We keep losing machine-tool and packaging orders because we have no mid-size servo motor to go with our 400 V drive. Builders want 3 kW at 2000 rpm, bursts of 43 Nm and up to 3000 rpm. The drive gives 10 A continuous and 32 A in bursts. No brake on this version. After a power cut the motor must still know its position, including whole turns, and nobody wants to change batteries. The drive supplies 5 V and talks RS-485.

It has to drop into existing machines: 130 mm square flange, spigot 110 h7 and 4 mm high, four M8 bolts on a 145 mm circle. The shaft is 24 h6 over 60 mm, with its tip 65 mm ahead of the mounting face, an 8 x 7 x 50 key and an M8 thread in the end. Customers' cables end in a size 22 four-pin circular power plug (MIL-DTL-5015 pattern) and a ten-pin circular signal plug, and both come down from above. Nothing may reach more than 210 mm behind the mounting face or 130 mm above the shaft centre. Keep it under 13.5 kg so one fitter can hang it alone.

Belts pull on the shaft with 780 N at the middle of the key, and couplings push or pull with 340 N. I want 15,000 hours from the bearings at those loads and 2000 rpm. It runs all day in 40 °C air with no fan, and gets splashed and hosed, so make the body IP67. The shaft exit is excepted, because the machines seal that themselves. We'd sell about 10,000 a year, and I need the factory cost at 250 euros or less. How it's made and who supplies what is up to you.

# The design

**What 3 kW asks of a 130 mm square**

3000 W at 209 rad/s is 14.3 Nm continuous, and 43 Nm is three times that. The frame is 129 mm square, so it stays inside the flange. Its corners are relieved for the M8 heads, which leaves room for a 120 mm bore. I choose a 100 mm stack and a 67.8 mm stator bore. The mean gap radius is 33.6 mm, so the pull on the rotor's surface is 14.3 / (2π × 0.0336² × 0.1) = 20 kPa continuous and 61 kPa at peak. That calls for rare-earth magnets: forty NdFeB loaves, 4 mm thick at the crown, in ten poles.

At 3000 rpm an 11.8 g magnet pulls outward with 0.0118 × 0.031 × 314² = 36 N. Glue and 0.3 mm of glass tape hold it; the tape alone would see 36 × 10 / (2π × 24.8 × 0.3) = 8 MPa and bears hundreds. A gap of 0.6 mm remains between tape and stator.

**Twelve short coils instead of a woven winding**

An eight-pole distributed winding spans 2π × 45 / 8 = 35 mm per coil. Its crossing end turns would need about 25 mm at each end, where a coil on a single tooth needs 12.2. The extra 26 mm would put the rear at 217 mm, past the 210 limit. So there are twelve slots with one coil round each tooth.

Winding into a closed stator would need a nozzle to pass between coils that end up only about 1 mm apart. I part the iron instead. An inner star of twelve teeth takes coils wound outside on PPS bobbins, and a yoke ring is shrunk over the tips. Both are stamped from 0.5 mm M400-50A, 196 sheets each. Sheet of 0.35 mm would lose less in the iron but take 280 strokes a stack, so the cost aim keeps 0.5.

Each coil has 31 turns of 1.3 mm wire. At 8.6 A that is 8.6 / 1.33 = 6.5 A/mm². Four coils in series make a phase of 124 × 0.25 m × 0.0175 / 1.33 = 0.41 Ω, so the cold copper loss is 3 × 8.6² × 0.41 = 91 W. I estimate 14.9 Nm at 8.6 A, 45 Nm at 28 A and 330 V at 3000 rpm.

Joining 24 wire ends by hand on 10,000 motors would break the price. A moulded guide funnels them into a circuit board with heavy copper, where they are soldered from behind.

**A frame that sheds heat and can be lifted**

The frame has about 3,420 mm² of section over 129.5 mm, or 443 cm³. That is 1.2 kg in aluminium and 3.2 kg in iron, and one fitter has to lift it. The section is constant, so 6063 extrusion is sawn, bored and tapped. It needs only a cheap die and conducts better than a casting alloy.

The front shield is gravity die-cast in A356, because its solid 11.5 mm flange is too thick for sound pressure casting. Rear shield, bearing nut, encoder cover and pedestal are thinner and are pressure die-cast in A380.

The yoke is 0.08 mm larger than the frame's bore. Aluminium outgrows steel by 11 × 10⁻⁶ × 120 = 0.0013 mm per kelvin, so the grip is gone at about 80 °C. Retaining compound therefore fills the whole seat. Peak torque shears it by only 43 / (0.06 × 2π × 0.06 × 0.1) = 0.02 MPa. But at 110 °C the frame pulls at it with about 1.3 MPa, and its hot strength has yet to be checked against that.

**Shaft and bearings under belt pull**

The load acts 51 mm ahead of the front bearing's centre, and the bearings stand 132.5 mm apart. The front one carries 780 × 183.5 / 132.5 = 1,080 N, the rear one 300 N. An outward pull of 340 N adds to 150 N of spring preload. The front bearing's equivalent load is then about 1.47 kN. A 6205 (14 kN) would last about 8,000 h there. A 6206 (19.5 kN) gives (19.5 / 1.47)³ = 2,330 million turns, or 19,000 h. The rear bearing is a 6205.

A threaded nut clamps the front outer ring against a lip. The rear outer ring slides under a wave washer, because the frame outgrows the shaft by 0.09 mm over 60 K. An O-ring in its seat keeps it from creeping.

The shaft is C45, turned and ground. Beneath the keyway a 20 mm circle is left. At the keyway's inner end it sees 25 MPa in bending and 27 MPa in torsion, 54 MPa combined. Notch factors of 2.1 and 3 make that 150 MPa, against a fatigue limit near 200.

An inward push is held by the front ring's grip on its journal. At the loosest fit, 0.008 mm tight, that is about 9 MPa × 1,225 mm² × 0.1 = 1.1 kN.

**Counting turns with the power off**

A geared turn counter wears and adds length. Instead, a ring magnet on the shaft's tail trips a Wiegand wire on the encoder board, and each pulse powers the counter long enough to store the turn. Two optical chips read a glass disc on opposite sides, so that shaft play cancels. The model's board is still bare of wire, counter and chips. The board runs on the drive's 5 V, answers over RS-485 and stands on a moulded ring, under a cover that ends at 191 mm.

**Plugs from above, water kept out**

The power receptacle's rear plug reaches 12 mm below its plate. Under the frame's top there are only 4.3 mm of wall before the stator's iron, so the receptacle needs a pedestal. At 29 mm high it leaves 17 mm under the plug for the leads to loop, and the receptacle's top is at 115 mm. Three of the four leads enter the frame through a silicone grommet. The fourth goes to an earth screw on a bare milled seat, and the pedestal's bare foot stands on the same seat. Five thin leads join the encoder board to its receptacle on the cover.

O-rings of 1.5 mm cord close the shields and the cover, squeezed by a little over a fifth. Flat gaskets lie under pedestal and receptacles.

**Putting it together and opening it again**

The wound stator is varnished and baked, then dropped into the hot frame along a guide pin. Grommet, leads and connection ring follow. The rotor is magnetised and balanced, joined to the front shield, and guided in on a fixture because it pulls hard to the side. Then come rear shield, pedestal and encoder. For service, four M3 screws free the encoder cover, and its leads lie in a loop so that it lifts off with them joined. A new encoder needs its offset stored again.

**Verdict against the brief**

- 14.3 Nm at 2000 rpm: to be tested. After about 0.45 Nm of drag the estimate leaves 1% in hand.
- 43 Nm and 3000 rpm: to be tested. At 28 A the copper warms by over 2 K a second, so peaks must be short.
- Drive current: 8.6 and 28 A by estimate, within 10 and 32; to be tested.
- Flange, shaft and plugs: met, with a spigot of 109.98 x 4 mm, holes on 145, a shaft of 23.994 x 60 mm, and shell 22 and ten-pin receptacles facing up.
- 191 mm behind the face, 115 mm above centre: met, against 210 and 130.
- Mass: about 12 kg by estimate; to be weighed.
- Shaft loads: met, at 150 of 200 MPa and 1.1 kN of grip against 340 N.
- Bearing life: 19,000 h by fatigue, against 15,000. Not shown for the grease near 100 °C: its life is to be worked out and tested, and a hot grade ordered.
- All day at 40 °C: to be tested. I expect the housing near 100 °C. Bare metal that hot burns a hand within a second, so the mounting instructions packed with each motor must demand a guard against touch, and a hot-surface sign on the frame's top, ahead of the pedestal, warns whoever opens it. The guard will hold back some air, so the heat test before release is to be run inside one.
- IP67 body: to be tested, and with jets too, which IP67 leaves out. The shaft exit has no lip seal and relies on the machine.
- Position without battery, on 5 V and RS-485: to be tested once the board is laid out.
- 250 euros: not costed; quotes are due before release. Extrusion, castings, outside winding, 0.5 mm sheet and the soldered ring serve it.

Two more points stay open. Play in the shields' registers may let the mounting face run out by up to 0.08 mm; the buyer has yet to say if existing machines bear that, or the registers need a closer fit. A shaft hammered inward stops after 0.7 mm on the rear shield, so the front bearing's inner ring needs a retaining ring ahead of it. Even with it, blows dent the bearings' races, so the mounting instructions must forbid the hammer and have hubs drawn on with the end thread.

design.py (build123d, millimetres) builds the pieces and their assembly, and ends with product, the parts list, where each made piece names the folder of its shop programs. Its other words: bodies: what moves as one, the first standing still; joins: how the copies of a body hold; joints: a tree, each at 0 in the pose drawn; cables: drawn only; order: each copy with the way it comes from, and how far; show: about six seconds of the product at work; stands: false if it is held, hung or bolted down; mounted: what a wall, door or bench holds; in_place: wound, tied or threaded where it sits; yearly: how many are made in a year; spec: the ratings, loads, sizes and flows of such a product; drives: what moves each axis; tools: tool points with their payload; tolerances: datums, sizes and fits that matter, by piece. Part 1 of 2:

FILE: design.py
"""AC servo motor, 3 kW at 2000 rpm, 400 V, 130 mm flange, with a batteryless absolute encoder.

The pieces are drawn in the motor's own frame: Z runs along the shaft from the mounting face
to the rear, Y points up, and angles are counted as seen from the rear.
"""
from functools import cache
from math import cos, pi, radians, sin, tan

from build123d import *


# ---------------------------------------------------------------- sizes

STOCK, GRAVITY_STOCK = 0.6, 1  # left on pressure and gravity die castings where they are machined
LEAD_IN, ROOT = 0.5, 0.4  # chamfer of bores, spigots and shaft ends; radius in turned corners
PITCH = {2.5: 0.45, 3: 0.5, 4: 0.7, 5: 0.8, 8: 1.25}
CLEARANCE = {2.5: 2.9, 3: 3.4, 4: 4.5, 5: 5.5}

# Flange: the 130 mm servo flange, with four M8 bolts on 145 and a spigot 110 h7
FLANGE, FLANGE_DIAGONAL, FLANGE_T, FLANGE_CORNER, FLANGE_EDGE, FLANGE_DRAFT = 130, 165, 11.5, 8, 1, 2
MOUNT_CIRCLE, MOUNT_HOLE = 145, 9
SPIGOT_R, SPIGOT_H, RIM_R, RECESS_Z = 54.99, 4, 51, -1.5
JACK_HOLES = [(-60, 47.5), (60, -47.5)]  # M5
SCREW_X, SCREW_Y, COUNTERBORE, COUNTERBORE_DEPTH = 35, 57, 11, 6.5
SHIELD_SCREWS = [(-SCREW_X, SCREW_Y), (SCREW_Y, SCREW_X), (SCREW_X, -SCREW_Y), (-SCREW_Y, -SCREW_X)]
MOUTHS = (MOUNT_HOLE + 0.6, COUNTERBORE + 0.4, 6)  # chamfers of the mounting holes, counterbores and jacking holes
SHIELD_SCREW_L, SHIELD_TAP = 20, 17
DOWEL_AT, DOWEL_D, DOWEL_L, DOWEL_IN_FRAME, DOWEL_DEPTH = (SCREW_X, SCREW_Y), 3, 10, 7, 8
DOWEL_TIGHT, DOWEL_SLIP, DOWEL_SLIP_DEPTH = 2.97, 3.2, 3.6  # its holes in frame and shields

# Frame
FRAME, FRAME_ARM, FRAME_ROUND, FRAME_RELIEF, FRAME_END = 129, 85, 5, 9, 141
BORE_R, EXTRUDED_R, SEAT_RELIEF, SEAT_RELIEF_W = 60, 58.5, 0.2, 1.5
REGISTER_PLAY, REGISTER_IN_R, REAR_REGISTER_IN_R, REGISTER_L = 0.01, 57, 57.4, 6  # the shields' spigots in the frame, at their least play
REGISTER_R = BORE_R - REGISTER_PLAY / 2
CORD, GROOVE_W, GROOVE_DEPTH, GROOVE_OFF = 1.5, 2, 1.15, 1.5  # O-rings, and their grooves from the shoulder
SEAL_LEAD, SEAL_ANGLE = 1.4, 20  # lead-in of the bores that O-rings enter
FRAME_RING, COVER_RING, CREEP_RING = 115, 62, 51.5  # the O-rings' bores as sold; the first two are stretched 2 to 3%
SEAT_DEPTH, SEAT_MARGIN, SEAT_CORNER = 0.2, 0.3, 2  # flat, bare seat of pedestal, gasket and earth lug
WINDOW_L, WINDOW_W, WINDOW_Z = 32, 7, 131.2  # way of the phase leads
GROMMET_WALL, GROMMET_RIM, GROMMET_GRIP = 0.8, 1, 0.2
EARTH_X, EARTH_Z = 12, 110
GUIDE_PIN_Z, GUIDE_PIN_R = 105, 58.8  # the dowel that clocks the stator on its way in, and how far it reaches
LABEL_L, LABEL_W, LABEL_T, LABEL_Z = 60, 40, 0.2, 76
SIGN_R, SIGN_ROUND, SIGN_Z = 29, 3, 60  # hot-surface sign, a triangle of 50 a side on the frame's top

# Bearings: 6206 in front, 6205 behind
FRONT_BORE, FRONT_OD, FRONT_W, FRONT_Z, FRONT_INNER_OD = 30, 62, 16, 6, 39
REAR_BORE, REAR_OD, REAR_W, REAR_Z, REAR_INNER_OD = 25, 52, 15, 139, 33.6
BALLS, FRONT_BALL, REAR_BALL = 9, 9.525, 7.938
SEAT_PLAY, JOURNAL_GRIP = 0.02, 0.015  # on the diameter: H7 seats, m5 journals
JOURNAL_BAND = [-0.007, 0.002]  # m5, under and over the diameter as drawn
CREEP_Z, CREEP_DEPTH = 145.5, 1.25  # groove of the O-ring that keeps the sliding rear bearing centred and from creeping
WAVE_ID, WAVE_OD, WAVE_T, WAVE_FREE, WAVE_GAP, WAVE_SUNK, WAVES = 43, 51, 0.5, 3.7, 2.5, 0.2, 4
FRONT_BACK, REAR_BACK = FRONT_Z + FRONT_W, REAR_Z + REAR_W
FRONT_SEAT_R, REAR_SEAT_R = (FRONT_OD + SEAT_PLAY) / 2, (REAR_OD + SEAT_PLAY) / 2

# Bearing nut, M76 x 1.5
NUT_R, NUT_PITCH, NUT_FACE, NUT_BACK, NUT_BORE_R, NUT_CHAMFER = 38, 1.5, -2, 4.5, 23, 0.9
NUT_LAND_R, NUT_LAND_H, NUT_POCKET_R, NUT_POCKET_DEPTH, NUT_RIB, NUT_ANGLE = 27.5, 0.3, 34, 2.5, 7, 99
NUT_NOSE = (26.5, 30.5)  # bears on the outer ring only

# Inside of the front shield
WEB_T, RIB_T, RIBS = 4, 3, 8
RELIEF_R, RELIEF_Z, COLLAR_R, COLLAR_Z = 38.2, 7.5, 42, 11
FRONT_HUB_R, FRONT_HUB_END, LIP_R = 34, 24.5, 27.5

# Rear shield
REAR_INSET, REAR_T, REAR_ROUND, REAR_DRAFT, REAR_FACE = 0.2, 6, 1.5, 2, 152
REAR_HUB_R, REAR_HUB_Z, CHAMBER_Z = 29.5, 138, REAR_BACK + WAVE_GAP
BOSS_R, COVER_Z, COVER_SPIGOT_R = 36.5, 157, 32.98
HOLLOW_R, HOLLOW_Z, TRENCH = 33.5, 153.5, (27.5, 29.8, 159)  # cored from both sides; the trench's radii and floor
FLOOR_Z, PILOT_R, PILOT_Z, PASSAGE_R = 162, 25.1, 161, 10.5
EAR_CIRCLE_R, EAR_R, EAR_TAP, EAR_BOSS = 40.5, 4.5, 6, 6.8

# Encoder cover
LENGTH, COVER_R, COVER_WALL, COVER_BORE_R, COVER_EAR_T, COVER_DRAFT = 191, 36, 3, 33, 5, 1.5
PAD_W, PAD_Y, SIGNAL_Z, SIGNAL_HOLE, SIGNAL_TAP = 24, 38.3, 177, 13, 4.3
SIGNAL_PLATE, SIGNAL_PLATE_T, SIGNAL_HOLES, SIGNAL_BARREL, SIGNAL_TOP, SIGNAL_TAIL = 21, 2, 15, 14, 56, 7

# Pedestal
POWER_Z, FOOT_W, FOOT_L, FOOT_T, LIP_T = 119, 64, 43, 5, 2
PEDESTAL_BASE, PEDESTAL_TOP, PEDESTAL_H, PEDESTAL_CORNER = (44, 42), 41, 29, 2.5
FOOT_SCREWS = (57, 24)  # M4, across and along
FOOT_EDGE, ROOF_EDGE = 0.6, 1.4  # radii of the upper edges
ROOM_BASE, ROOM_TOP, ROOF_T, POWER_HOLE, POST_R, POST_H = (38, 34), (35.5, 32.4), 3.5, 32.2, 3.5, 10
FOOT_TAP, ROOF_TAP = 8.1, 6
GASKET_T, GASKET_SET, FLANGE_GASKET_T, FLANGE_GASKET_SET = 2, 1.55, 0.5, 0.4  # free and squeezed
REBATE, REBATE_CORNER, GASKET = (46, 40.6), 3.5, (45.4, 40.2)  # the gasket lies in a rebate; the bare foot on the bare seat earths the pedestal
FOOT_Y = FRAME / 2 - SEAT_DEPTH
ROOF_Y = FOOT_Y + PEDESTAL_H

# Power receptacle: MIL-DTL-5015 shell 22, insert 22-22, thread 1 3/8-18 UNEF under a bayonet collar
POWER_PLATE, POWER_PLATE_T, POWER_HOLES, POWER_TOP = 41, 2.5, 31.8, 115
POWER_THREAD, POWER_PITCH, POWER_TURNS, POWER_COLLAR, POWER_MOUTH = 34.9, 25.4 / 18, 6, 33, 29
POWER_TAIL, POWER_TAIL_D = 5, 31.75  # the standard's barrel behind the plate
CONTACT_SQUARE, CONTACT_D, CONTACT_GRIP, CONTACT_TAIL = 10, 3.6, 0.04, 7.5
INSERT_R, INSERT_GRIP, INSERT_BOTTOM, INSERT_TOP = 12.5, 0.06, -1, POWER_PLATE_T + 1.5
EARTH_ANGLE, STRAP_W, STRAP_T, KEY_RIB = 225, 5.2, 0.6, 2  # the strap from the shell to the earth contact, and the rib under it
POWER_PLUG_L, POWER_PLUG_PLAY = 10.4, 0.2
PLATE_Y = ROOF_Y + FLANGE_GASKET_SET

# Stator: 12 slots. It is parted for winding: a star of teeth takes the wound bobbins from outside, and the yoke is shrunk over it.
# Stacks are built to length, 100 +0 -0.5: the die's counter adds or drops sheets as strip and varnish vary.
SLOTS, SHEET_T, SHEETS, STACK_Z, STACK_L = 12, 0.5, 196, 27.5, 100
SHEET_STEP, STACK_END = (STACK_L - SHEET_T) / (SHEETS - 1), STACK_Z + STACK_L
SHRINK, TIP_GRIP = 0.04, 0.025  # a side: the yoke in the frame, where it is bonded too, and the teeth in the yoke
STATOR_IN_R, BRIDGE_T, BRIDGE_W, TOOTH_W, SHOE_U, YOKE_U = 33.9, 0.5, 5, 10, 35.4, 53
TIP_H, TIP_W, DIE_ROUND = 1.2, 8.6, 0.25  # a tooth's wedge in the yoke; radius in the dies' corners
CHANNELS, CHANNEL_W, CHANNEL_R = 4, 3.2, 58.5  # they run the stack's whole length, and any of them takes the guide pin
TOOTH_STEP = 360 / SLOTS
TOOTH_ANGLES = [90 + k * TOOTH_STEP for k in range(SLOTS)]

# Bobbin; it keeps 3 mm or more between the wire and bare iron
BOBBIN_WALL, BOBBIN_PLAY, BOBBIN_END_PLAY, BOBBIN_STEP, BOBBIN_DRAFT = 0.8, 0.05, 0.2, 0.5, 0.5
BOBBIN_R, BOBBIN_REACH, BOBBIN_GAP, BOBBIN_ROOT = 6, 12.2, 0.35, 0.4  # under the first layer; flanges beyond the stack; between neighbours; radius at the flanges
INNER_FLANGE, OUTER_FLANGE = SHOE_U + BOBBIN_PLAY, YOKE_U - BOBBIN_PLAY  # their outer faces
TONGUE_W, TONGUE_L = 4, 1.8
STRIP_T, STRIP_R, STRIP_OVER = 0.25, (35, 54.6), 12  # film between coils of different phases, out past the end turns

# Coil: 31 turns in four layers
COPPER, WIRE, WIRE_STEP, FIRST_LANE, LEAD_L = 1.3, 1.4, 1.42, 37.05, 17  # IEC 60317 grade 2: bare, and at most over its enamel
LAYERS = [(0, 10), (10, 2), (2, 10), (10, 6)]  # first and last lane of each, counted outward

# Wire guide and connection ring
GUIDE_Z, GUIDE_T, GUIDE_IN_R, GUIDE_R, FUNNEL, FUNNEL_LAND = STACK_END + BOBBIN_REACH, 2, 34, 56, 1.3, 0.5
RING_R, RING_IN_R, RING_T, RING_Z = 55, 34, 2, GUIDE_Z + GUIDE_T
RING_PEG_R, RING_PEG_ANGLES, RING_PEG_D, RING_PEG_HOLE = 51, (194, 344), 2.3, 2.5
COIL_HOLE, PHASE_HOLE, LEAD_D, GUIDE_PLAY = 1.7, 2, 2, 0.3
PHASE_R, PHASE_ANGLES = 52.5, (45, 105, 165)  # each lead comes in between two coils of its own phase

# Shaft: 24 h6, key DIN 6885 A 8 x 7 x 50 in a keyway 8 P9, end thread M8
SHAFT_R, SHAFT_TIP, SHAFT_STEP, SHAFT_CHAMFER = 11.997, -65, -5, 1  # hubs seat on the step, 1 before the spigot
JOURNAL_LEAD = (0.5, 1.5)  # taper behind the step: high and long
END_TAP, END_SINK = 20, 16.5
KEY_W, KEY_H, KEY_L, KEYWAY_W, KEY_DEPTH, KEY_Z, KEY_ANGLE = 8, 7, 50, 7.97, 4, -37, 70
SHOULDER_R, CORE_SEAT_R, NECK_R, PASS_R, TAIL_R = 19.5, 18.01, 15.5, 10, 4.49
TAIL_Z, TAIL_END, TAIL_TAP, TAIL_SINK = 159, 166, 10, 5.5
SPLINE_W, SPLINE_DEPTH = 5, 2.3  # keyway for the laminations' tab
UNDERCUT_W, UNDERCUT = 2, 0.3  # at the ground shoulders
END_STOP = 0.7  # a shaft that is driven inward lands on the rear shield after this, 0.4 short of the encoder's chips

# Rotor: 10 poles
POLES, ROWS, CORE_FLAT, CORE_RIB_H, CORE_BORE_R = 10, 4, 29, 1.5, 18.04
TAB_W, TAB_H, TAB_ROUND = 4.9, 2, 0.4
MAGNET_W, MAGNET_R, MAGNET_PLAY, BAND_T = 17.5, 33, 0.1, 0.3
PLATE_R, PLATE_T, PLATE_BORE_R = 32.5, 2, 17.99
ROW_L, MAGNET_L = STACK_L / ROWS, 24.8  # the magnets go in between the balance plates of the shortest stack

# Encoder
HUB_Z, HUB_R, HUB_BORE_R, HUB_WEB, HUB_FLANGE_R, HUB_FLANGE_T, HUB_PILOT_R, HUB_END = 161.5, 8, 4.5, 2, 14, 2, 8.98, 172
DISC_R, DISC_IN_R, DISC_T, DISC_Z, TRACK_R = 15, 9, 1, 170.5, 13
COUNTER_R, COUNTER_IN_R, COUNTER_T, COUNTER_PLAY = 7, 4, 2.5, 0.05  # ring magnet of the turn counter
ENCODER_R, HOUSING_WALL, HOUSING_LEAD, HOUSING_SCREW_R, HOUSING_BOSS_R, BOARD_Z, BOARD_T = 25, 2, 0.3, 20, 3.5, 174, 1.6
HOUSING_ANGLES, BOARD_PEG_ANGLES, BOARD_PEG_R, BOARD_PEG_D, BOARD_PEG_HOLE = (90, 210, 330), (30, 150), 22.8, 1.8, 2
WASHER_T = 0.5  # each of the two under a board screw
HEADER_Y, HEADER, PLUG_H, PLUG_PITCH = -16, (9.5, 4.25, 4.05), 7.3, 1.25  # JST GH, five ways


# ---------------------------------------------------------------- outlines

def polar(r, angle):
    return r * cos(radians(angle)), r * sin(radians(angle))


def lean(height, angle):
    return height * tan(radians(angle))


def corners(across, along=None):
    return [(i * across / 2, j * (along or across) / 2) for i, j in ((1, 1), (-1, 1), (-1, -1), (1, -1))]


def turned(points, angle):
    c, s = polar(1, angle)
    return [(x * c - y * s, x * s + y * c, *rest) for x, y, *rest in points]


def outline(points, plane=Plane.XY):
    """A face through corners (x, y) or (x, y, radius)."""
    with BuildSketch(plane) as face:
        Polygon(*[p[:2] for p in points], align=None)
        for radius in {p[2] for p in points if len(p) > 2}:
            spots = [Vector(p[:2]) for p in points if p[2:] == (radius,)]
            fillet([v for v in face.vertices() if any((Vector(v) - s).length < 1e-6 for s in spots)], radius)
    return face.sketch


def section(points):
    """Half of a round piece, through corners (r, z) or (r, z, radius)."""
    return outline(points, Plane.XZ)


def rounded(width, length, radius, z=0):
    with BuildSketch(Plane.XY.offset(z)) as face:
        RectangleRounded(width, length, radius)
    return face.sketch


def frame_corners(inset=0):
    """The frame's cross: a square whose corners are relieved for the mounting bolts."""
    flat, arm = FRAME / 2 - inset, FRAME_ARM / 2 - inset
    quarter = [(flat, arm, FRAME_ROUND - inset), (arm, arm, FRAME_RELIEF + inset), (arm, flat, FRAME_ROUND - inset)]
    return [p for k in range(4) for p in turned(quarter, 90 * k)]


def drill_depth(thread, depth):
    return depth + 1.5 * PITCH[thread] + 0.1


def tapped(thread, depth):
    """Section of a blind tapped hole that runs from the origin along +Z."""
    core, deep = (thread - PITCH[thread]) / 2, drill_depth(thread, depth)
    return section([(0, 0), (thread / 2, 0), (thread / 2, depth), (core, depth), (core, deep), (0, deep + lean(core, 20))])


def drilled(d, depth):
    return section([(0, 0), (d / 2, 0), (d / 2, depth), (0, depth + lean(d / 2, 20))])


def cutter(profile):
    with BuildPart() as tool:
        revolve(profile)
    return tool.part


def from_front(z):
    return Plane.XY.offset(z)


def from_rear(z):
    return Plane((0, 0, z), (1, 0, 0), (0, 0, -1))


def from_top(x, y, z):
    return Plane((x, y, z), (1, 0, 0), (0, -1, 0))


def groove(r, z, depth=GROOVE_DEPTH):
    """Corners of an O-ring groove in a spigot of radius r, from z toward the rear; in a bore its depth is negative."""
    return [(r, z), (r - depth, z), (r - depth, z + GROOVE_W), (r, z + GROOVE_W)]


SEAL_MOUTH = lean(SEAL_LEAD, SEAL_ANGLE)
FRONT_GROOVE_Z, REAR_GROOVE_Z, COVER_GROOVE_Z = FLANGE_T + GROOVE_OFF, FRAME_END - GROOVE_OFF - GROOVE_W, COVER_Z + GROOVE_OFF
FRONT_REGISTER_END, REAR_REGISTER_END = FLANGE_T + REGISTER_L, FRAME_END - REGISTER_L
SWEEP_R = FLANGE_DIAGONAL / 2 + 2  # clear of every corner
MOUNT_HOLES = [polar(MOUNT_CIRCLE / 2, 45 + 90 * k) for k in range(4)]
EARS = [polar(EAR_CIRCLE_R, 45 + 90 * k) for k in range(4)]
HOUSING_SCREWS = [polar(HOUSING_SCREW_R, a) for a in HOUSING_ANGLES]
BOARD_PEGS = [polar(BOARD_PEG_R, a) for a in BOARD_PEG_ANGLES]
FOOT_HOLES = [(x, POWER_Z + z) for x, z in corners(*FOOT_SCREWS)]


# ---------------------------------------------------------------- housing

@cache
def front_shield_casting():
    web, seat = RECESS_Z + WEB_T, FRONT_SEAT_R - GRAVITY_STOCK
    core, register = NUT_R - 0.65 * NUT_PITCH - GRAVITY_STOCK, REGISTER_R + GRAVITY_STOCK
    face, back = -GRAVITY_STOCK, FLANGE_T + GRAVITY_STOCK
    with BuildPart() as shield:
        with BuildSketch(from_front(FLANGE_EDGE), mode=Mode.PRIVATE) as flange:
            Rectangle(FLANGE, FLANGE)
            Circle(FLANGE_DIAGONAL / 2, mode=Mode.INTERSECT)
            fillet(flange.vertices(), FLANGE_CORNER)
        extrude(flange.sketch, amount=back - FLANGE_EDGE, taper=FLANGE_DRAFT)
        extrude(flange.sketch, amount=face - FLANGE_EDGE, taper=45)
        Hole(REGISTER_IN_R + 1)
        # spigot, web, bearing hub and register
        revolve(section([
            (core + 0.3, RECESS_Z), (RIM_R - 0.3, RECESS_Z, 0.8), (RIM_R, -SPIGOT_H), (SPIGOT_R + GRAVITY_STOCK - 0.2, -SPIGOT_H),
            (SPIGOT_R + GRAVITY_STOCK, face), (register + 0.2, face), (register + 0.2, back),
            (register, FRONT_REGISTER_END), (REGISTER_IN_R, FRONT_REGISTER_END), (REGISTER_IN_R - 0.7, web, 2),
            (COLLAR_R + 0.5, web, 2), (COLLAR_R, COLLAR_Z, 2), (FRONT_HUB_R + 0.5, COLLAR_Z, 2), (FRONT_HUB_R, FRONT_HUB_END, 0.8),
            (LIP_R + 0.3, FRONT_HUB_END), (LIP_R, FRONT_BACK - GRAVITY_STOCK), (seat - 0.5, FRONT_BACK - GRAVITY_STOCK, 1.5),
            (seat, RELIEF_Z - GRAVITY_STOCK), (core - 0.2, RELIEF_Z - GRAVITY_STOCK, 1.5)]))
        with BuildSketch(from_front(web)):
            with PolarLocations((COLLAR_R + REGISTER_IN_R) / 2, RIBS):
                Rectangle(REGISTER_IN_R - COLLAR_R + 4, RIB_T + 1)
        extrude(amount=COLLAR_Z - 2.5 - web, taper=3)
        # cored holes and counterbores
        r = MOUNT_HOLE / 2 - GRAVITY_STOCK
        with Locations(*MOUNT_HOLES):
            add(cutter(section([(0, face), (r, face), (r - 0.4, FLANGE_EDGE), (r, back), (0, back)])), mode=Mode.SUBTRACT)
        r, deep = COUNTERBORE / 2 - GRAVITY_STOCK, COUNTERBORE_DEPTH - GRAVITY_STOCK
        with Locations(*SHIELD_SCREWS):
            add(cutter(section([(0, face), (r, face), (r - 0.4, deep, 1.5), (0, deep)])), mode=Mode.SUBTRACT)
    return shield.part


def make_front_shield():
    with BuildPart() as shield:
        add(front_shield_casting())
        # mounting face and spigot
        revolve(section([(SPIGOT_R - LEAD_IN, -SPIGOT_H), (SPIGOT_R, LEAD_IN - SPIGOT_H), (SPIGOT_R, 0, ROOT), (SWEEP_R, 0), (SWEEP_R, -SPIGOT_H)]), mode=Mode.SUBTRACT)
        # thread for the nut, its relief, and the bearing seat
        revolve(section([(0, RECESS_Z), (NUT_R, RECESS_Z), (NUT_R, NUT_BACK), (RELIEF_R, NUT_BACK), (RELIEF_R, RELIEF_Z),
                         (FRONT_SEAT_R + LEAD_IN, RELIEF_Z), (FRONT_SEAT_R, RELIEF_Z + LEAD_IN), (FRONT_SEAT_R, FRONT_BACK, ROOT), (0, FRONT_BACK)]), mode=Mode.SUBTRACT)
        # back face, register and O-ring groove
        revolve(section([(SWEEP_R, FLANGE_T), (REGISTER_R, FLANGE_T, ROOT), *groove(REGISTER_R, FRONT_GROOVE_Z), (REGISTER_R, FRONT_REGISTER_END - LEAD_IN),
                         (REGISTER_R - LEAD_IN, FRONT_REGISTER_END), (SWEEP_R, FRONT_REGISTER_END)]), mode=Mode.SUBTRACT)
        with Locations(*MOUNT_HOLES):
            Hole(MOUNT_HOLE / 2)
        with Locations(*SHIELD_SCREWS):
            Hole(CLEARANCE[5] / 2)
            Cylinder(COUNTERBORE / 2, 2 * COUNTERBORE_DEPTH, mode=Mode.SUBTRACT)
        with Locations(*JACK_HOLES):
            Hole(5 / 2)
        for holes, d in zip((MOUNT_HOLES, SHIELD_SCREWS, JACK_HOLES), MOUTHS):
            with Locations(*holes):
                Cone(d / 2, 0, d / 2, align=(Align.CENTER, Align.CENTER, Align.MIN), mode=Mode.SUBTRACT)
        with Locations(from_rear(FLANGE_T).shift_origin((*DOWEL_AT, FLANGE_T))):
            add(cutter(drilled(DOWEL_SLIP, DOWEL_SLIP_DEPTH)), mode=Mode.SUBTRACT)
    return shield.part


@cache
def bearing_nut_casting():
    face, (nose_in, nose_out) = NUT_FACE - STOCK, NUT_NOSE
    with BuildPart() as nut:
        revolve(section([(NUT_BORE_R - STOCK + 0.2, face), (NUT_R + STOCK - 0.2, face), (NUT_R + STOCK, NUT_BACK), (nose_out + 1, NUT_BACK),
                         (nose_out, FRONT_Z + STOCK), (nose_in, FRONT_Z + STOCK), (nose_in - 1, NUT_BACK), (NUT_BORE_R - STOCK - 0.2, NUT_BACK)]))
        # three pockets for the spanner
        with BuildSketch(from_front(face)) as pockets:
            Circle(NUT_POCKET_R + 0.1)
            Circle(NUT_LAND_R, mode=Mode.SUBTRACT)
            with PolarLocations(NUT_POCKET_R, 3):
                Rectangle(NUT_POCKET_R, NUT_RIB, mode=Mode.SUBTRACT)
            fillet(pockets.vertices(), 1)
        extrude(amount=NUT_POCKET_DEPTH + STOCK, taper=8, mode=Mode.SUBTRACT)
    return nut.part


def make_bearing_nut():
    land = NUT_FACE - NUT_LAND_H
    with BuildPart() as nut:
        add(bearing_nut_casting())
        revolve(section([(NUT_BORE_R, land + 0.3), (NUT_BORE_R + 0.3, land), (NUT_LAND_R - NUT_LAND_H, land), (NUT_LAND_R, NUT_FACE),
                         (NUT_R - NUT_CHAMFER, NUT_FACE), (NUT_R, NUT_FACE + NUT_CHAMFER), (NUT_R, NUT_BACK - NUT_CHAMFER),
                         (NUT_R - NUT_CHAMFER, NUT_BACK), (NUT_R - NUT_CHAMFER, FRONT_Z), (NUT_BORE_R, FRONT_Z)]), mode=Mode.INTERSECT)
    return nut.part


LAND_Z = FRONT_REGISTER_END + 1.5
PEDESTAL_SEAT = (FOOT_W + 2 * SEAT_MARGIN, POWER_Z - FOOT_L / 2 - SEAT_MARGIN)  # its width, and from where it runs out to the rear


def make_frame():
    with BuildPart() as frame:
        extrude(outline(frame_corners(), from_front(FLANGE_T)), amount=FRAME_END - FLANGE_T)
        # registers at both ends, the stator's seat and its shoulder
        revolve(section([(0, FLANGE_T), (BORE_R + SEAL_MOUTH, FLANGE_T), (BORE_R, FLANGE_T + SEAL_LEAD), (BORE_R, LAND_Z, ROOT), (EXTRUDED_R, LAND_Z),
                         (EXTRUDED_R, STACK_Z), (BORE_R + SEAT_RELIEF, STACK_Z), (BORE_R + SEAT_RELIEF, STACK_Z + SEAT_RELIEF_W),
                         (BORE_R, STACK_Z + SEAT_RELIEF_W), (BORE_R, FRAME_END - SEAL_LEAD), (BORE_R + SEAL_MOUTH, FRAME_END), (0, FRAME_END)]), mode=Mode.SUBTRACT)
        for end, z in ((from_front, FLANGE_T), (from_rear, FRAME_END)):
            with Locations(*[end(z).shift_origin((*p, z)) for p in SHIELD_SCREWS]):
                add(cutter(tapped(5, SHIELD_TAP)), mode=Mode.SUBTRACT)
            with Locations(end(z).shift_origin((*DOWEL_AT, z))):
                add(cutter(drilled(DOWEL_TIGHT, DOWEL_DEPTH)), mode=Mode.SUBTRACT)
        # under the pedestal
        with BuildSketch(from_top(0, FRAME / 2, PEDESTAL_SEAT[1])):
            RectangleRounded(PEDESTAL_SEAT[0], 2 * FOOT_L, SEAT_CORNER, align=(Align.CENTER, Align.MIN))
        extrude(amount=SEAT_DEPTH, mode=Mode.SUBTRACT)
        with Locations(*[from_top(x, FOOT_Y, z) for x, z in FOOT_HOLES]):
            add(cutter(tapped(4, FOOT_TAP)), mode=Mode.SUBTRACT)
        with BuildSketch(from_top(0, FOOT_Y, 0)):
            with Locations((0, WINDOW_Z)):
                SlotOverall(WINDOW_L, WINDOW_W)
            with Locations((0, GUIDE_PIN_Z)):
                Circle(DOWEL_TIGHT / 2)
            with Locations((EARTH_X, EARTH_Z)):
                Circle(4 / 2)
        extrude(amount=10, mode=Mode.SUBTRACT)
    return frame.part


REAR_PARTING = FRAME_END - STOCK


@cache
def rear_shield_casting():
    web, seat, spigot = REAR_FACE - WEB_T, REAR_SEAT_R - STOCK, COVER_SPIGOT_R + STOCK
    with BuildPart() as shield:
        extrude(outline(frame_corners(REAR_INSET), from_front(REAR_PARTING)), amount=REAR_T + STOCK, taper=REAR_DRAFT)
        fillet(shield.faces().sort_by(Axis.Z)[-1].edges(), REAR_ROUND)
        Hole(REGISTER_IN_R + 1)
        # register, web, bearing hub and the cover's seat
        revolve(section([
            (REAR_REGISTER_IN_R, REAR_REGISTER_END), (REGISTER_R + STOCK, REAR_REGISTER_END), (REGISTER_R + STOCK + 0.2, REAR_PARTING),
            (REGISTER_R + STOCK + 0.2, FRAME_END + REAR_T), (REGISTER_R + 0.3, REAR_FACE, 3),
            (BOSS_R + 0.3, REAR_FACE, 1), (BOSS_R, COVER_Z + STOCK), (spigot + 0.2, COVER_Z + STOCK), (spigot, FLOOR_Z),
            (TRENCH[1] + 0.2, FLOOR_Z), (TRENCH[1], TRENCH[2], 0.8), (TRENCH[0], TRENCH[2], 0.8), (TRENCH[0] - 0.2, FLOOR_Z),
            (PILOT_R - STOCK + 0.1, FLOOR_Z), (PILOT_R - STOCK, PILOT_Z + STOCK), (PASSAGE_R - STOCK + 0.2, PILOT_Z + STOCK),
            (PASSAGE_R - STOCK - 0.2, CHAMBER_Z - STOCK), (seat - 0.4, CHAMBER_Z - STOCK, 0.8), (seat + 0.3, REAR_HUB_Z),
            (REAR_HUB_R, REAR_HUB_Z, 0.8), (REAR_HUB_R + 0.5, HOLLOW_Z, 1.5), (HOLLOW_R, HOLLOW_Z, 1.5), (HOLLOW_R + 0.5, web, 1.5), (REAR_REGISTER_IN_R - 0.6, web, 1.5)]))
        # ears for the cover, and ribs between them
        with BuildSketch(from_front(REAR_FACE)):
            with PolarLocations(EAR_CIRCLE_R - EAR_R / 2, 4, 45):
                SlotCenterToCenter(EAR_R, EAR_BOSS)
        extrude(amount=COVER_Z + STOCK - REAR_FACE, taper=3)
        with BuildSketch(from_front(REAR_FACE)):
            with PolarLocations((BOSS_R + REGISTER_IN_R) / 2 - 1.5, 4):
                SlotOverall(REGISTER_IN_R - BOSS_R + 2, RIB_T + 0.6)
        extrude(amount=RIB_T, taper=5)
        r = CLEARANCE[5] / 2 - STOCK
        with Locations(*SHIELD_SCREWS):
            add(cutter(section([(0, REAR_PARTING), (r - 0.2, REAR_PARTING), (r + 0.25, FRAME_END + REAR_T), (0, FRAME_END + REAR_T)])), mode=Mode.SUBTRACT)
    return shield.part


def make_rear_shield():
    with BuildPart() as shield:
        add(rear_shield_casting())
        # front face, register and O-ring groove
        revolve(section([(SWEEP_R, REAR_REGISTER_END), (REGISTER_R - LEAD_IN, REAR_REGISTER_END), (REGISTER_R, REAR_REGISTER_END + LEAD_IN),
                         *groove(REGISTER_R, REAR_GROOVE_Z), (REGISTER_R, FRAME_END, ROOT), (SWEEP_R, FRAME_END)]), mode=Mode.SUBTRACT)
        # bearing seat with its O-ring groove, shaft passage and the encoder's pilot
        revolve(section([(0, REAR_HUB_Z), (REAR_SEAT_R + LEAD_IN, REAR_HUB_Z), (REAR_SEAT_R, REAR_HUB_Z + LEAD_IN),
                         *groove(REAR_SEAT_R, CREEP_Z, -CREEP_DEPTH), (REAR_SEAT_R, CHAMBER_Z, ROOT),
                         (PASSAGE_R, CHAMBER_Z), (PASSAGE_R, PILOT_Z), (PILOT_R, PILOT_Z, ROOT), (PILOT_R, FLOOR_Z - 0.3), (PILOT_R + 0.3, FLOOR_Z), (0, FLOOR_Z)]), mode=Mode.SUBTRACT)
        # seat, spigot and O-ring groove for the cover
        revolve(section([(SWEEP_R, COVER_Z), (COVER_SPIGOT_R, COVER_Z, ROOT), *groove(COVER_SPIGOT_R, COVER_GROOVE_Z), (COVER_SPIGOT_R, FLOOR_Z - LEAD_IN),
                         (COVER_SPIGOT_R - LEAD_IN, FLOOR_Z), (SWEEP_R, FLOOR_Z)]), mode=Mode.SUBTRACT)
        with Locations(*[(*p, FRAME_END) for p in SHIELD_SCREWS]):
            Hole(CLEARANCE[5] / 2)
        with Locations(*[(*p, PILOT_Z) for p in HOUSING_SCREWS]):
            Hole(3 / 2, PILOT_Z - CHAMBER_Z)
        with Locations(*[from_rear(COVER_Z).shift_origin((*p, COVER_Z)) for p in EARS]):
            add(cutter(tapped(3, EAR_TAP)), mode=Mode.SUBTRACT)
        with Locations((*DOWEL_AT, FRAME_END)):
            add(cutter(drilled(DOWEL_SLIP, DOWEL_SLIP_DEPTH)), mode=Mode.SUBTRACT)
    return shield.part


COVER_PARTING, COVER_SEAT_END = COVER_Z - STOCK, FLOOR_Z + 0.5
COVER_ROOM_R = COVER_BORE_R - STOCK + 0.2


@cache
def encoder_cover_casting():
    height = LENGTH - COVER_PARTING
    narrow = lean(height, COVER_DRAFT)
    with BuildPart() as cover:
        revolve(section([(0, COVER_PARTING), (COVER_R, COVER_PARTING), (COVER_R - narrow, LENGTH, 4), (0, LENGTH)]))
        with BuildSketch(from_front(COVER_PARTING)):
            with PolarLocations(EAR_CIRCLE_R - EAR_R, 4, 45):
                SlotCenterToCenter(2 * EAR_R, 2 * EAR_R)
        extrude(amount=COVER_EAR_T + STOCK, taper=3)
        # pad for the receptacle
        with BuildSketch(from_front(COVER_PARTING)):
            with Locations((0, PAD_Y + STOCK + narrow / 2)):
                RectangleRounded(PAD_W + 2 * narrow, 12, 2, align=(Align.CENTER, Align.MAX))
        extrude(amount=height - 2, taper=COVER_DRAFT)
        revolve(section([(0, COVER_PARTING), (COVER_ROOM_R, COVER_PARTING), (COVER_ROOM_R - narrow, LENGTH - COVER_WALL, 2), (0, LENGTH - COVER_WALL)]), mode=Mode.SUBTRACT)
    return cover.part


def make_encoder_cover():
    with BuildPart() as cover:
        add(encoder_cover_casting())
        revolve(section([(0, COVER_PARTING), (SWEEP_R, COVER_PARTING), (SWEEP_R, COVER_Z), (COVER_BORE_R + SEAL_MOUTH, COVER_Z),
                         (COVER_BORE_R, COVER_Z + SEAL_LEAD), (COVER_BORE_R, COVER_SEAT_END, ROOT), (0, COVER_SEAT_END)]), mode=Mode.SUBTRACT)
        split(bisect_by=from_top(0, PAD_Y, 0), keep=Keep.TOP)
        with Locations(*[(*p, COVER_Z) for p in EARS]):
            Hole(CLEARANCE[3] / 2)
        with BuildSketch(from_top(0, PAD_Y, SIGNAL_Z)):
            Circle(SIGNAL_HOLE / 2)
        extrude(amount=10, mode=Mode.SUBTRACT)
        # blind, so that no water follows the threads in
        with Locations(*[from_top(x, PAD_Y, SIGNAL_Z + z) for x, z in corners(SIGNAL_HOLES)]):
            add(cutter(tapped(2.5, SIGNAL_TAP)), mode=Mode.SUBTRACT)
    return cover.part


@cache
def pedestal_casting():
    """The pedestal stands on z = 0, with Y along the motor."""
    low, top = -STOCK, PEDESTAL_H + STOCK
    with BuildPart() as pedestal:
        extrude(rounded(FOOT_W, FOOT_L, 1.5, low), amount=FOOT_T - low, taper=2)
        with BuildSketch(from_front(FOOT_T)):
            Rectangle(PEDESTAL_TOP, 2 * FOOT_L)
        extrude(amount=LIP_T - FOOT_T, taper=10, mode=Mode.SUBTRACT)
        fillet([edge for edge in pedestal.edges().group_by(Axis.Z)[-1] if abs(edge.center().X) > PEDESTAL_TOP / 2 + 1], FOOT_EDGE)
        loft([rounded(*PEDESTAL_BASE, PEDESTAL_CORNER, 0), rounded(PEDESTAL_TOP, PEDESTAL_TOP, PEDESTAL_CORNER, top)], ruled=True)
        fillet(pedestal.edges().group_by(Axis.Z)[-1], ROOF_EDGE)
        # blends from the sides into the foot
        side = PEDESTAL_BASE[0] / 2 - (PEDESTAL_BASE[0] - PEDESTAL_TOP) / 2 * FOOT_T / top
        blend = [(side - 1, LIP_T), (side + 3, LIP_T), (side + 3, FOOT_T), (side, FOOT_T, 1.5), (side - 0.2, FOOT_T + 3), (side - 1, FOOT_T + 3)]
        for way in (1, -1):
            extrude(outline([(way * x, *rest) for x, *rest in blend], Plane.XZ), amount=PEDESTAL_BASE[1] / 2 - PEDESTAL_CORNER, both=True)
        loft([rounded(*ROOM_BASE, 2, low), rounded(*ROOM_TOP, 2, PEDESTAL_H - ROOF_T)], ruled=True, mode=Mode.SUBTRACT)
        # posts for the receptacle's screws
        with Locations(*[(*p, PEDESTAL_H - POST_H) for p in corners(POWER_HOLES)]):
            Cone(POST_R - 0.2, POST_R + 0.2, POST_H - 1, align=(Align.CENTER, Align.CENTER, Align.MIN))
        revolve(section([(0, PEDESTAL_H - ROOF_T), (POWER_HOLE / 2, PEDESTAL_H - ROOF_T), (POWER_HOLE / 2 + 0.35, top), (0, top)]), mode=Mode.SUBTRACT)
    return pedestal.part


def make_pedestal():
    with BuildPart() as pedestal:
        add(pedestal_casting())
        split(bisect_by=Plane.XY, keep=Keep.TOP)
        split(bisect_by=from_front(PEDESTAL_H), keep=Keep.BOTTOM)
        extrude(rounded(*REBATE, REBATE_CORNER), amount=GASKET_SET, mode=Mode.SUBTRACT)
        with Locations(*corners(*FOOT_SCREWS)):
            Hole(CLEARANCE[4] / 2)
        with Locations(*[from_rear(PEDESTAL_H).shift_origin((*p, PEDESTAL_H)) for p in corners(POWER_HOLES)]):
            add(cutter(tapped(3, ROOF_TAP)), mode=Mode.SUBTRACT)
    return pedestal.part


def make_pedestal_gasket():
    with BuildPart() as gasket:
        extrude(rounded(*GASKET, REBATE_CORNER), amount=GASKET_T)
        extrude(rounded(*ROOM_BASE, 2), amount=GASKET_T, mode=Mode.SUBTRACT)
    return gasket.part


def make_grommet():
    """It lines the frame's window; its rim lies on z = 0."""
    with BuildPart() as grommet:
        for grow, high in ((2 * GROMMET_RIM, GROMMET_WALL), (GROMMET_GRIP, -2 * (FOOT_Y - BORE_R))):
            with BuildSketch():
                SlotOverall(WINDOW_L + grow, WINDOW_W + grow)
                SlotOverall(WINDOW_L - 2 * GROMMET_WALL, WINDOW_W - 2 * GROMMET_WALL, mode=Mode.SUBTRACT)
            extrude(amount=high)
        with Locations((0, 0, -FOOT_Y)):
            Cylinder(BORE_R - 0.3, 2 * WINDOW_W, rotation=(90, 0, 0), mode=Mode.SUBTRACT)
    return grommet.part


def make_rating_label():
    with BuildPart() as label:
        extrude(rounded(LABEL_L, LABEL_W, 2), amount=LABEL_T)
    return label.part


def make_hot_surface_sign():
    with BuildPart() as sign:
        extrude(outline([(*polar(SIGN_R, a), SIGN_ROUND) for a in (90, 210, 330)]), amount=LABEL_T)
    return sign.part


# ---------------------------------------------------------------- stator

def mirrored(points):
    """The corners, and back along their images in the X axis."""
    return [*points, *[(x, -y, *rest) for x, y, *rest in reversed(points)]]


def wedge_v(u, gap=0):
    """Half the width of a tooth's share of the circle. A tooth's own coordinates are u, outward, and v, across."""
    return lean(u, TOOTH_STEP / 2) - gap / 2 / cos(radians(TOOTH_STEP / 2))


def tooth_tip(grip=0):
    """One flank of the wedge at a tooth's end."""
    return [(YOKE_U + grip, -TOOTH_W / 2, DIE_ROUND), (YOKE_U + TIP_H + grip, -TIP_W / 2, DIE_ROUND)]


def star_corners():
    """Twelve teeth, whose shoes hang together by thin bridges."""
    bridge = turned([(STATOR_IN_R + BRIDGE_T, BRIDGE_W / 2, DIE_ROUND)], -TOOTH_STEP / 2)
    flank = [*bridge, (SHOE_U, -wedge_v(SHOE_U, BRIDGE_W), DIE_ROUND), (SHOE_U, -TOOTH_W / 2, DIE_ROUND), *tooth_tip(TIP_GRIP)]
    return [p for k in range(SLOTS) for p in turned(mirrored(flank), k * TOOTH_STEP)]


def yoke_corners():
    """The yoke's inside: twelve flats, each with a notch for its tooth."""
    flat = [(YOKE_U, -wedge_v(YOKE_U)), *mirrored(tooth_tip())]
    return [p for k in range(SLOTS) for p in turned(flat, k * TOOTH_STEP)]


def channel_corners():
    """A channel in the yoke's rim, behind the tooth on +X."""
    return mirrored([(CHANNEL_R, -CHANNEL_W / 2, DIE_ROUND), (BORE_R + 1, -CHANNEL_W / 2)])


def make_stator_lamination():
    with BuildPart() as sheet:
        with BuildSketch():
            add(outline(star_corners()))
            Circle(STATOR_IN_R, mode=Mode.SUBTRACT)
        extrude(amount=SHEET_T)
    return sheet.part


def make_yoke_lamination():
    with BuildPart() as sheet:
        with BuildSketch():
            Circle(BORE_R + SHRINK)
            add(outline(yoke_corners()), mode=Mode.SUBTRACT)
            with PolarLocations(0, CHANNELS):
                add(outline(channel_corners()), mode=Mode.SUBTRACT)
        extrude(amount=SHEET_T)
    return sheet.part


def make_phase_strip():
    with BuildPart() as strip:
        Box(STRIP_R[1] - STRIP_R[0], STACK_L + 2 * STRIP_OVER, STRIP_T, align=(Align.CENTER, Align.CENTER, Align.MIN))
    return strip.part


def bobbin_window(u):
    """The opening at u, drafted toward the outside: the stack seats on its steps, and the saddles are hollow."""
    grow = 2 * lean(u - INNER_FLANGE, BOBBIN_DRAFT)
    width = TOOTH_W + 2 * BOBBIN_PLAY + grow
    with BuildSketch(Plane.YZ.offset(u)) as window:
        with Locations((0, STACK_L / 2)):
            Rectangle(width, STACK_L + 2 * BOBBIN_END_PLAY + grow)
            SlotCenterToCenter(STACK_L, width - 2 * BOBBIN_STEP, rotation=90)
    return window.sketch


def make_bobbin():
    """It slides over a tooth whose front end is at z = 0."""
    with BuildPart() as bobbin:
        with BuildSketch(Plane.YZ.offset(INNER_FLANGE)):
            with Locations((0, STACK_L / 2)):
                SlotCenterToCenter(STACK_L, 2 * BOBBIN_R, rotation=90)
        extrude(amount=OUTER_FLANGE - INNER_FLANGE)
        # flanges, drafted on the wire's side; the outer one has the tongue that locates the wire guide
        for face, way in ((INNER_FLANGE, 1), (OUTER_FLANGE, -1)):
            half, front, rear = wedge_v(min(face, face + way * BOBBIN_WALL), BOBBIN_GAP), -BOBBIN_REACH, STACK_L + BOBBIN_REACH
            root, edge = face + way * (BOBBIN_WALL + lean(half, BOBBIN_DRAFT)), face + way * BOBBIN_WALL
            with BuildPart():
                with BuildSketch(Plane.YZ.offset(face)):
                    with Locations((0, STACK_L / 2)):
                        RectangleRounded(2 * half, rear - front, half - TONGUE_W / 2 - 0.5)
                    if way < 0:
                        with Locations((0, rear)):
                            RectangleRounded(TONGUE_W, 2 * TONGUE_L, 1)
                extrude(amount=2 * way * BOBBIN_WALL)
                extrude(outline([(face, -half), (edge, -half), (root, 0), (edge, half), (face, half)], from_front(STACK_L / 2)), amount=STACK_L, both=True, mode=Mode.INTERSECT)
        barrel = bobbin.faces().filter_by(lambda side: side.bounding_box().size.X > 3 * BOBBIN_WALL)
        fillet(barrel.edges().filter_by(lambda rim: rim.bounding_box().size.X < BOBBIN_WALL), BOBBIN_ROOT)
        loft([bobbin_window(INNER_FLANGE), bobbin_window(OUTER_FLANGE)], ruled=True, mode=Mode.SUBTRACT)
    return bobbin.part


def coil_runs():
    """(u, v) of each straight run of the wire, in the order of winding. The wire moves on
    one lane in each rear end turn, and climbs to the next layer in a front one."""
    runs, side = [], 1
    for layer, (first, last) in enumerate(LAYERS):
        way = 1 if last > first else -1
        lanes = [lane for lane in range(first, last + way, way) for _ in "+-"]
        lanes = lanes[layer > 0:None if layer == len(LAYERS) - 1 else -1]
        for lane in lanes:
            runs.append((FIRST_LANE + lane * WIRE_STEP, side * (BOBBIN_R + (layer + 0.5) * WIRE_STEP)))
            side = -side
    return runs


COIL_FRONT, COIL_REAR, COIL_LEAD = 0, STACK_L, STACK_L + LEAD_L


def make_coil():
    """Enamelled wire round its bobbin; both ends leave to the rear."""
    runs = coil_runs()
    with BuildPart() as coil:
        with BuildLine() as path:
            z = COIL_LEAD
            for k, (here, there) in enumerate(zip(runs, runs[1:])):
                end, way = (COIL_REAR, 1) if k % 2 else (COIL_FRONT, -1)
                Line((*here, z), (*here, end))
                TangentArc((*here, end), (*there, end), tangent=(0, 0, way))
                z = end
            Line((*runs[-1], z), (*runs[-1], COIL_LEAD))
        with BuildSketch(from_front(COIL_LEAD)):
            with Locations(runs[0]):
                Circle(WIRE / 2)
        sweep(path=path.wire())
    return coil.part


COIL_ENDS = [turned([coil_runs()[0], coil_runs()[-1]], a) for a in TOOTH_ANGLES]  # start and finish of each coil
PHASE_PADS = [polar(PHASE_R, a) for a in PHASE_ANGLES]
RING_PEGS = [polar(RING_PEG_R, a) for a in RING_PEG_ANGLES]


def make_wire_guide():
    """It stands on the bobbins at z = 0, between the end turns and the ring, and its funnels gather the wires into the ring's holes."""
    with BuildPart() as guide:
        add(ring(GUIDE_IN_R, GUIDE_R, GUIDE_T))
        for places, d in (([p for ends in COIL_ENDS for p in ends], WIRE + GUIDE_PLAY), (PHASE_PADS, LEAD_D + GUIDE_PLAY)):
            with Locations(*places):
                add(cutter(section([(0, 0), (d / 2 + FUNNEL, 0), (d / 2, GUIDE_T - FUNNEL_LAND), (d / 2, GUIDE_T), (0, GUIDE_T)])), mode=Mode.SUBTRACT)
        # sockets for the bobbins' tongues, with their lead-in
        with BuildSketch(from_front(GUIDE_T)):
            with PolarLocations(OUTER_FLANGE - BOBBIN_WALL / 2, SLOTS, TOOTH_ANGLES[0]):
                Rectangle(BOBBIN_WALL + 0.2, TONGUE_W)
        extrude(amount=-GUIDE_T, taper=-8, mode=Mode.SUBTRACT)
        with Locations(*[(*p, GUIDE_T) for p in RING_PEGS]):
            r = RING_PEG_D / 2
            add(cutter(section([(0, 0), (r, 0), (r - 0.03, RING_T), (r - 0.4, RING_T + 0.6), (0, RING_T + 0.6)])))
    return guide.part


def make_connection_ring():
    with BuildPart() as ring:
        with BuildSketch():
            Circle(RING_R)
            Circle(RING_IN_R, mode=Mode.SUBTRACT)
            with Locations(*[p for ends in COIL_ENDS for p in ends]):
                Circle(COIL_HOLE / 2, mode=Mode.SUBTRACT)
            with Locations(*PHASE_PADS):
                Circle(PHASE_HOLE / 2, mode=Mode.SUBTRACT)
            with Locations(*RING_PEGS):
                Circle(RING_PEG_HOLE / 2, mode=Mode.SUBTRACT)
        extrude(amount=RING_T)
    return ring.part


# ---------------------------------------------------------------- rotor

FRONT_JOURNAL_R, REAR_JOURNAL_R = (FRONT_BORE + JOURNAL_GRIP) / 2, (REAR_BORE + JOURNAL_GRIP) / 2
CORE_SEAT_Z, CORE_SEAT_END, JOURNAL_END = STACK_Z - PLATE_T, STACK_END + PLATE_T + 2, CHAMBER_Z - END_STOP
SPLINE_Z = STACK_Z - SPLINE_W / 2 + 1.5  # middle of the keyway's round end


def undercut(r, z):
    """Corners of a grinding relief in a seat of radius r, from z toward the rear."""
    return [(r, z), (r - UNDERCUT, z), (r - UNDERCUT, z + UNDERCUT_W), (r, z + UNDERCUT_W)]

def make_shaft():
    """The key lies toward +X."""
    with BuildPart() as shaft:
        revolve(section([
            (0, SHAFT_TIP), (SHAFT_R - SHAFT_CHAMFER, SHAFT_TIP), (SHAFT_R, SHAFT_TIP + SHAFT_CHAMFER), (SHAFT_R, SHAFT_STEP, 0.8),
            (FRONT_JOURNAL_R - JOURNAL_LEAD[0], SHAFT_STEP), (FRONT_JOURNAL_R, SHAFT_STEP + JOURNAL_LEAD[1]), *undercut(FRONT_JOURNAL_R, FRONT_BACK - UNDERCUT_W)[:3],
            (SHOULDER_R - LEAD_IN, FRONT_BACK), (SHOULDER_R, FRONT_BACK + LEAD_IN), (SHOULDER_R, CORE_SEAT_Z), (CORE_SEAT_R, CORE_SEAT_Z, ROOT),
            (CORE_SEAT_R, CORE_SEAT_END - 1), (NECK_R, CORE_SEAT_END + 1.5), (NECK_R, REAR_Z), *undercut(REAR_JOURNAL_R, REAR_Z)[1:],
            (REAR_JOURNAL_R, JOURNAL_END - LEAD_IN), (REAR_JOURNAL_R - LEAD_IN, JOURNAL_END), (PASS_R, JOURNAL_END, ROOT), (PASS_R, TAIL_Z - LEAD_IN),
            (PASS_R - LEAD_IN, TAIL_Z), (TAIL_R, TAIL_Z, 0.8), (TAIL_R, TAIL_END - LEAD_IN), (TAIL_R - LEAD_IN, TAIL_END), (0, TAIL_END)]))
        with Locations(from_front(SHAFT_TIP)):
            add(cutter(tapped(8, END_TAP)), mode=Mode.SUBTRACT)
            Cone(END_SINK / 2, 0, END_SINK / 2, align=(Align.CENTER, Align.CENTER, Align.MIN), mode=Mode.SUBTRACT)
        with Locations(from_rear(TAIL_END)):
            add(cutter(tapped(4, TAIL_TAP)), mode=Mode.SUBTRACT)
            Cone(TAIL_SINK / 2, 0, TAIL_SINK / 2, align=(Align.CENTER, Align.CENTER, Align.MIN), mode=Mode.SUBTRACT)
        with BuildSketch(Plane.YZ.offset(SHAFT_R - KEY_DEPTH)):
            with Locations((0, KEY_Z)):
                SlotCenterToCenter(KEY_L - KEY_W, KEYWAY_W, rotation=90)
        extrude(amount=KEY_H, mode=Mode.SUBTRACT)
        with BuildSketch(Plane.YZ.offset(CORE_SEAT_R - SPLINE_DEPTH)):
            with Locations((0, (SPLINE_Z + CORE_SEAT_END + 2) / 2)):
                SlotCenterToCenter(CORE_SEAT_END + 2 - SPLINE_Z, SPLINE_W, rotation=90)
        extrude(amount=KEY_H, mode=Mode.SUBTRACT)
    return shaft.part


def make_key():
    """DIN 6885 A"""
    with BuildPart() as key:
        with BuildSketch():
            SlotOverall(KEY_L, KEY_W)
        extrude(amount=KEY_H)
        chamfer(key.edges().filter_by(Plane.XY), 0.3)
    return key.part


def core_corners():
    """Ten flats for the magnets, parted by ribs."""
    v, top = MAGNET_W / 2 + MAGNET_PLAY, CORE_FLAT + CORE_RIB_H
    pole = [(top, -v, 0.3), (CORE_FLAT, -v, 0.25), (CORE_FLAT, v, 0.25), (top, v, 0.3)]
    return [p for k in range(POLES) for p in turned(pole, k * 360 / POLES)]


def make_rotor_lamination():
    with BuildPart() as sheet:
        with BuildSketch():
            add(outline(core_corners()))
            Circle(CORE_BORE_R, mode=Mode.SUBTRACT)
            with Locations((CORE_BORE_R, 0)):
                RectangleRounded(2 * TAB_H, TAB_W, TAB_ROUND)
        extrude(amount=SHEET_T)
    return sheet.part


def make_magnet():
    with BuildPart() as magnet:
        with BuildSketch() as loaf:
            with Locations((CORE_FLAT, 0)):
                Rectangle(MAGNET_R, MAGNET_W, align=(Align.MIN, Align.CENTER))
            Circle(MAGNET_R, mode=Mode.INTERSECT)
            chamfer(loaf.vertices(), 0.3)
        extrude(amount=MAGNET_L)
    return magnet.part


def ring(r_in, r_out, height):
    with BuildPart() as part:
        with BuildSketch():
            Circle(r_out)
            Circle(r_in, mode=Mode.SUBTRACT)
        extrude(amount=height)
    return part.part


def make_rotor_band():
    return ring(MAGNET_R, MAGNET_R + BAND_T, STACK_L)


def make_balance_plate():
    with BuildPart() as plate:
        revolve(section([(PLATE_BORE_R + LEAD_IN, 0), (PLATE_R, 0), (PLATE_R, PLATE_T), (PLATE_BORE_R, PLATE_T), (PLATE_BORE_R, LEAD_IN)]))
    return plate.part


# ---------------------------------------------------------------- bearings

def inner_ring(bore, od, width, shoulder, ball):
    with BuildPart() as inner:
        revolve(section([(bore / 2, 0, 1), (shoulder / 2, 0, 0.3), (shoulder / 2, width, 0.3), (bore / 2, width, 1)]))
        with Locations((0, 0, width / 2)):
            Torus((bore + od) / 4, ball / 2 + 0.02, mode=Mode.SUBTRACT)
    return inner.part


def outer_ring(bore, od, width, shoulder, ball):
    # shields and balls are one solid with the outer ring, and the cage is left out
    gap, land, t = shoulder / 2 + 0.4, (bore + od - shoulder) / 2 - 0.5, 0.4
    shield = [(gap, 1.4), (gap + 0.9, 1.4), (gap + 1.5, 0.5), (land - 1.5, 0.5), (land - 1, 1), (land, 1)]
    face = [*[(r, z + t) for r, z in reversed(shield)], *shield, (land, 0), (od / 2, 0, 1)]
    with BuildPart() as outer:
        revolve(section(face + [(r, width - z, *rest) for r, z, *rest in reversed(face)]))
        with Locations((0, 0, width / 2)):
            Torus((bore + od) / 4, ball / 2 - 0.15, mode=Mode.SUBTRACT)
            with PolarLocations((bore + od) / 4, BALLS, 10):
                Sphere(ball / 2, rotation=(0, 0, 180))
    return outer.part


FRONT_SIZES, REAR_SIZES = (FRONT_BORE, FRONT_OD, FRONT_W, FRONT_INNER_OD, FRONT_BALL), (REAR_BORE, REAR_OD, REAR_W, REAR_INNER_OD, REAR_BALL)


def make_front_bearing_inner_ring():
    return inner_ring(*FRONT_SIZES)


def make_front_bearing_outer_ring():
    return outer_ring(*FRONT_SIZES)


def make_rear_bearing_inner_ring():
    return inner_ring(*REAR_SIZES)


def make_rear_bearing_outer_ring():
    return outer_ring(*REAR_SIZES)


def make_wave_washer():
    # it stands as fitted, WAVE_SUNK into its seats; free it is WAVE_FREE high
    rise, steps = (WAVE_GAP + WAVE_SUNK - WAVE_T) / 2, 12 * WAVES
    rims = [Edge.make_spline([Vector(*polar(d / 2, 360 * k / steps), rise * (1 - cos(2 * pi * WAVES * k / steps))) for k in range(steps)], periodic=True) for d in (WAVE_ID, WAVE_OD)]
    with BuildPart() as washer:
        add(Solid.extrude(Face.make_surface_from_curves(*rims), (0, 0, WAVE_T)))
    return washer.part


# ---------------------------------------------------------------- encoder

HUB_SEAT_Z, COUNTER_Z = TAIL_END + HUB_WEB, HUB_END - COUNTER_T


def make_encoder_hub():
    flange = DISC_Z - HUB_FLANGE_T
    with BuildPart() as hub:
        revolve(section([
            (HUB_BORE_R + 0.3, HUB_Z), (HUB_R - 0.3, HUB_Z), (HUB_R, HUB_Z + 0.3), (HUB_R, flange, 0.8), (HUB_FLANGE_R, flange), (HUB_FLANGE_R, DISC_Z),
            (HUB_PILOT_R, DISC_Z), (HUB_PILOT_R, HUB_END - 0.3), (HUB_PILOT_R - 0.3, HUB_END), (COUNTER_R + COUNTER_PLAY, HUB_END), (COUNTER_R + COUNTER_PLAY, COUNTER_Z, 0.2),
            (COUNTER_IN_R, COUNTER_Z), (COUNTER_IN_R, HUB_SEAT_Z, 0.2), (CLEARANCE[4] / 2, HUB_SEAT_Z), (CLEARANCE[4] / 2, TAIL_END),
            (HUB_BORE_R, TAIL_END, 0.2), (HUB_BORE_R, HUB_Z + 0.3)]))
    return hub.part


def make_code_disc():
    with BuildPart() as disc:
        add(ring(DISC_IN_R, DISC_R, DISC_T))
        chamfer(disc.edges().filter_by(GeomType.CIRCLE), 0.15)
    return disc.part


def make_counter_magnet():
    with BuildPart() as magnet:
        add(ring(COUNTER_IN_R, COUNTER_R, COUNTER_T))
        chamfer(magnet.edges().filter_by(GeomType.CIRCLE), 0.2)
    return magnet.part


def make_encoder_housing():
    """A ring that shuts dust out and holds the board over the disc; it stands on z = 0."""
    high, inner = BOARD_Z - PILOT_Z, ENCODER_R - HOUSING_WALL
    slim = lean(high, 1)
    with BuildPart() as housing:
        # bosses for the screws and the pegs, which run square into the wall
        with BuildSketch(from_front(high)):
            for circle, angles, r in ((HOUSING_SCREW_R, HOUSING_ANGLES, HOUSING_BOSS_R), (BOARD_PEG_R, BOARD_PEG_ANGLES, BOARD_PEG_D - 0.1)):
                with Locations(*[Rot(0, 0, a) * Pos(circle + HOUSING_WALL, 0) for a in angles]):
                    SlotCenterToCenter(2 * HOUSING_WALL, 2 * r)
        extrude(amount=-high, taper=1)
        Cylinder(inner + HOUSING_WALL / 2, 2 * high, mode=Mode.INTERSECT)
        revolve(section([(inner, 0), (ENCODER_R - HOUSING_LEAD, 0), (ENCODER_R, HOUSING_LEAD), (ENCODER_R - slim, high), (inner - slim, high)]))
        with Locations(*HOUSING_SCREWS):
            Cone(CLEARANCE[3] / 2 + slim, CLEARANCE[3] / 2, high, align=(Align.CENTER, Align.CENTER, Align.MIN), mode=Mode.SUBTRACT)
        with Locations(*[(*p, high) for p in BOARD_PEGS]):
            r = BOARD_PEG_D / 2
            add(cutter(section([(0, 0), (r, 0), (r - 0.03, BOARD_T), (r - 0.3, BOARD_T + 0.5), (0, BOARD_T + 0.5)])))
    return housing.part


def make_encoder_board():
    with BuildPart() as board:
        with BuildSketch():
            Circle(ENCODER_R)
            with Locations(*HOUSING_SCREWS):
                Circle(3.2 / 2, mode=Mode.SUBTRACT)
            with Locations(*BOARD_PEGS):
                Circle(BOARD_PEG_HOLE / 2, mode=Mode.SUBTRACT)
        extrude(amount=BOARD_T)
    return board.part


def make_encoder_header():
    width, depth, high = HEADER
    with BuildPart() as header:
        Box(width, depth, high, align=(Align.CENTER, Align.CENTER, Align.MIN))
        with BuildSketch(from_front(1)):
            Rectangle(width - 2, depth - 1.2)
            with Locations((0, depth / 2)):
                Rectangle(2, 2)
        extrude(amount=high, mode=Mode.SUBTRACT)
    return header.part
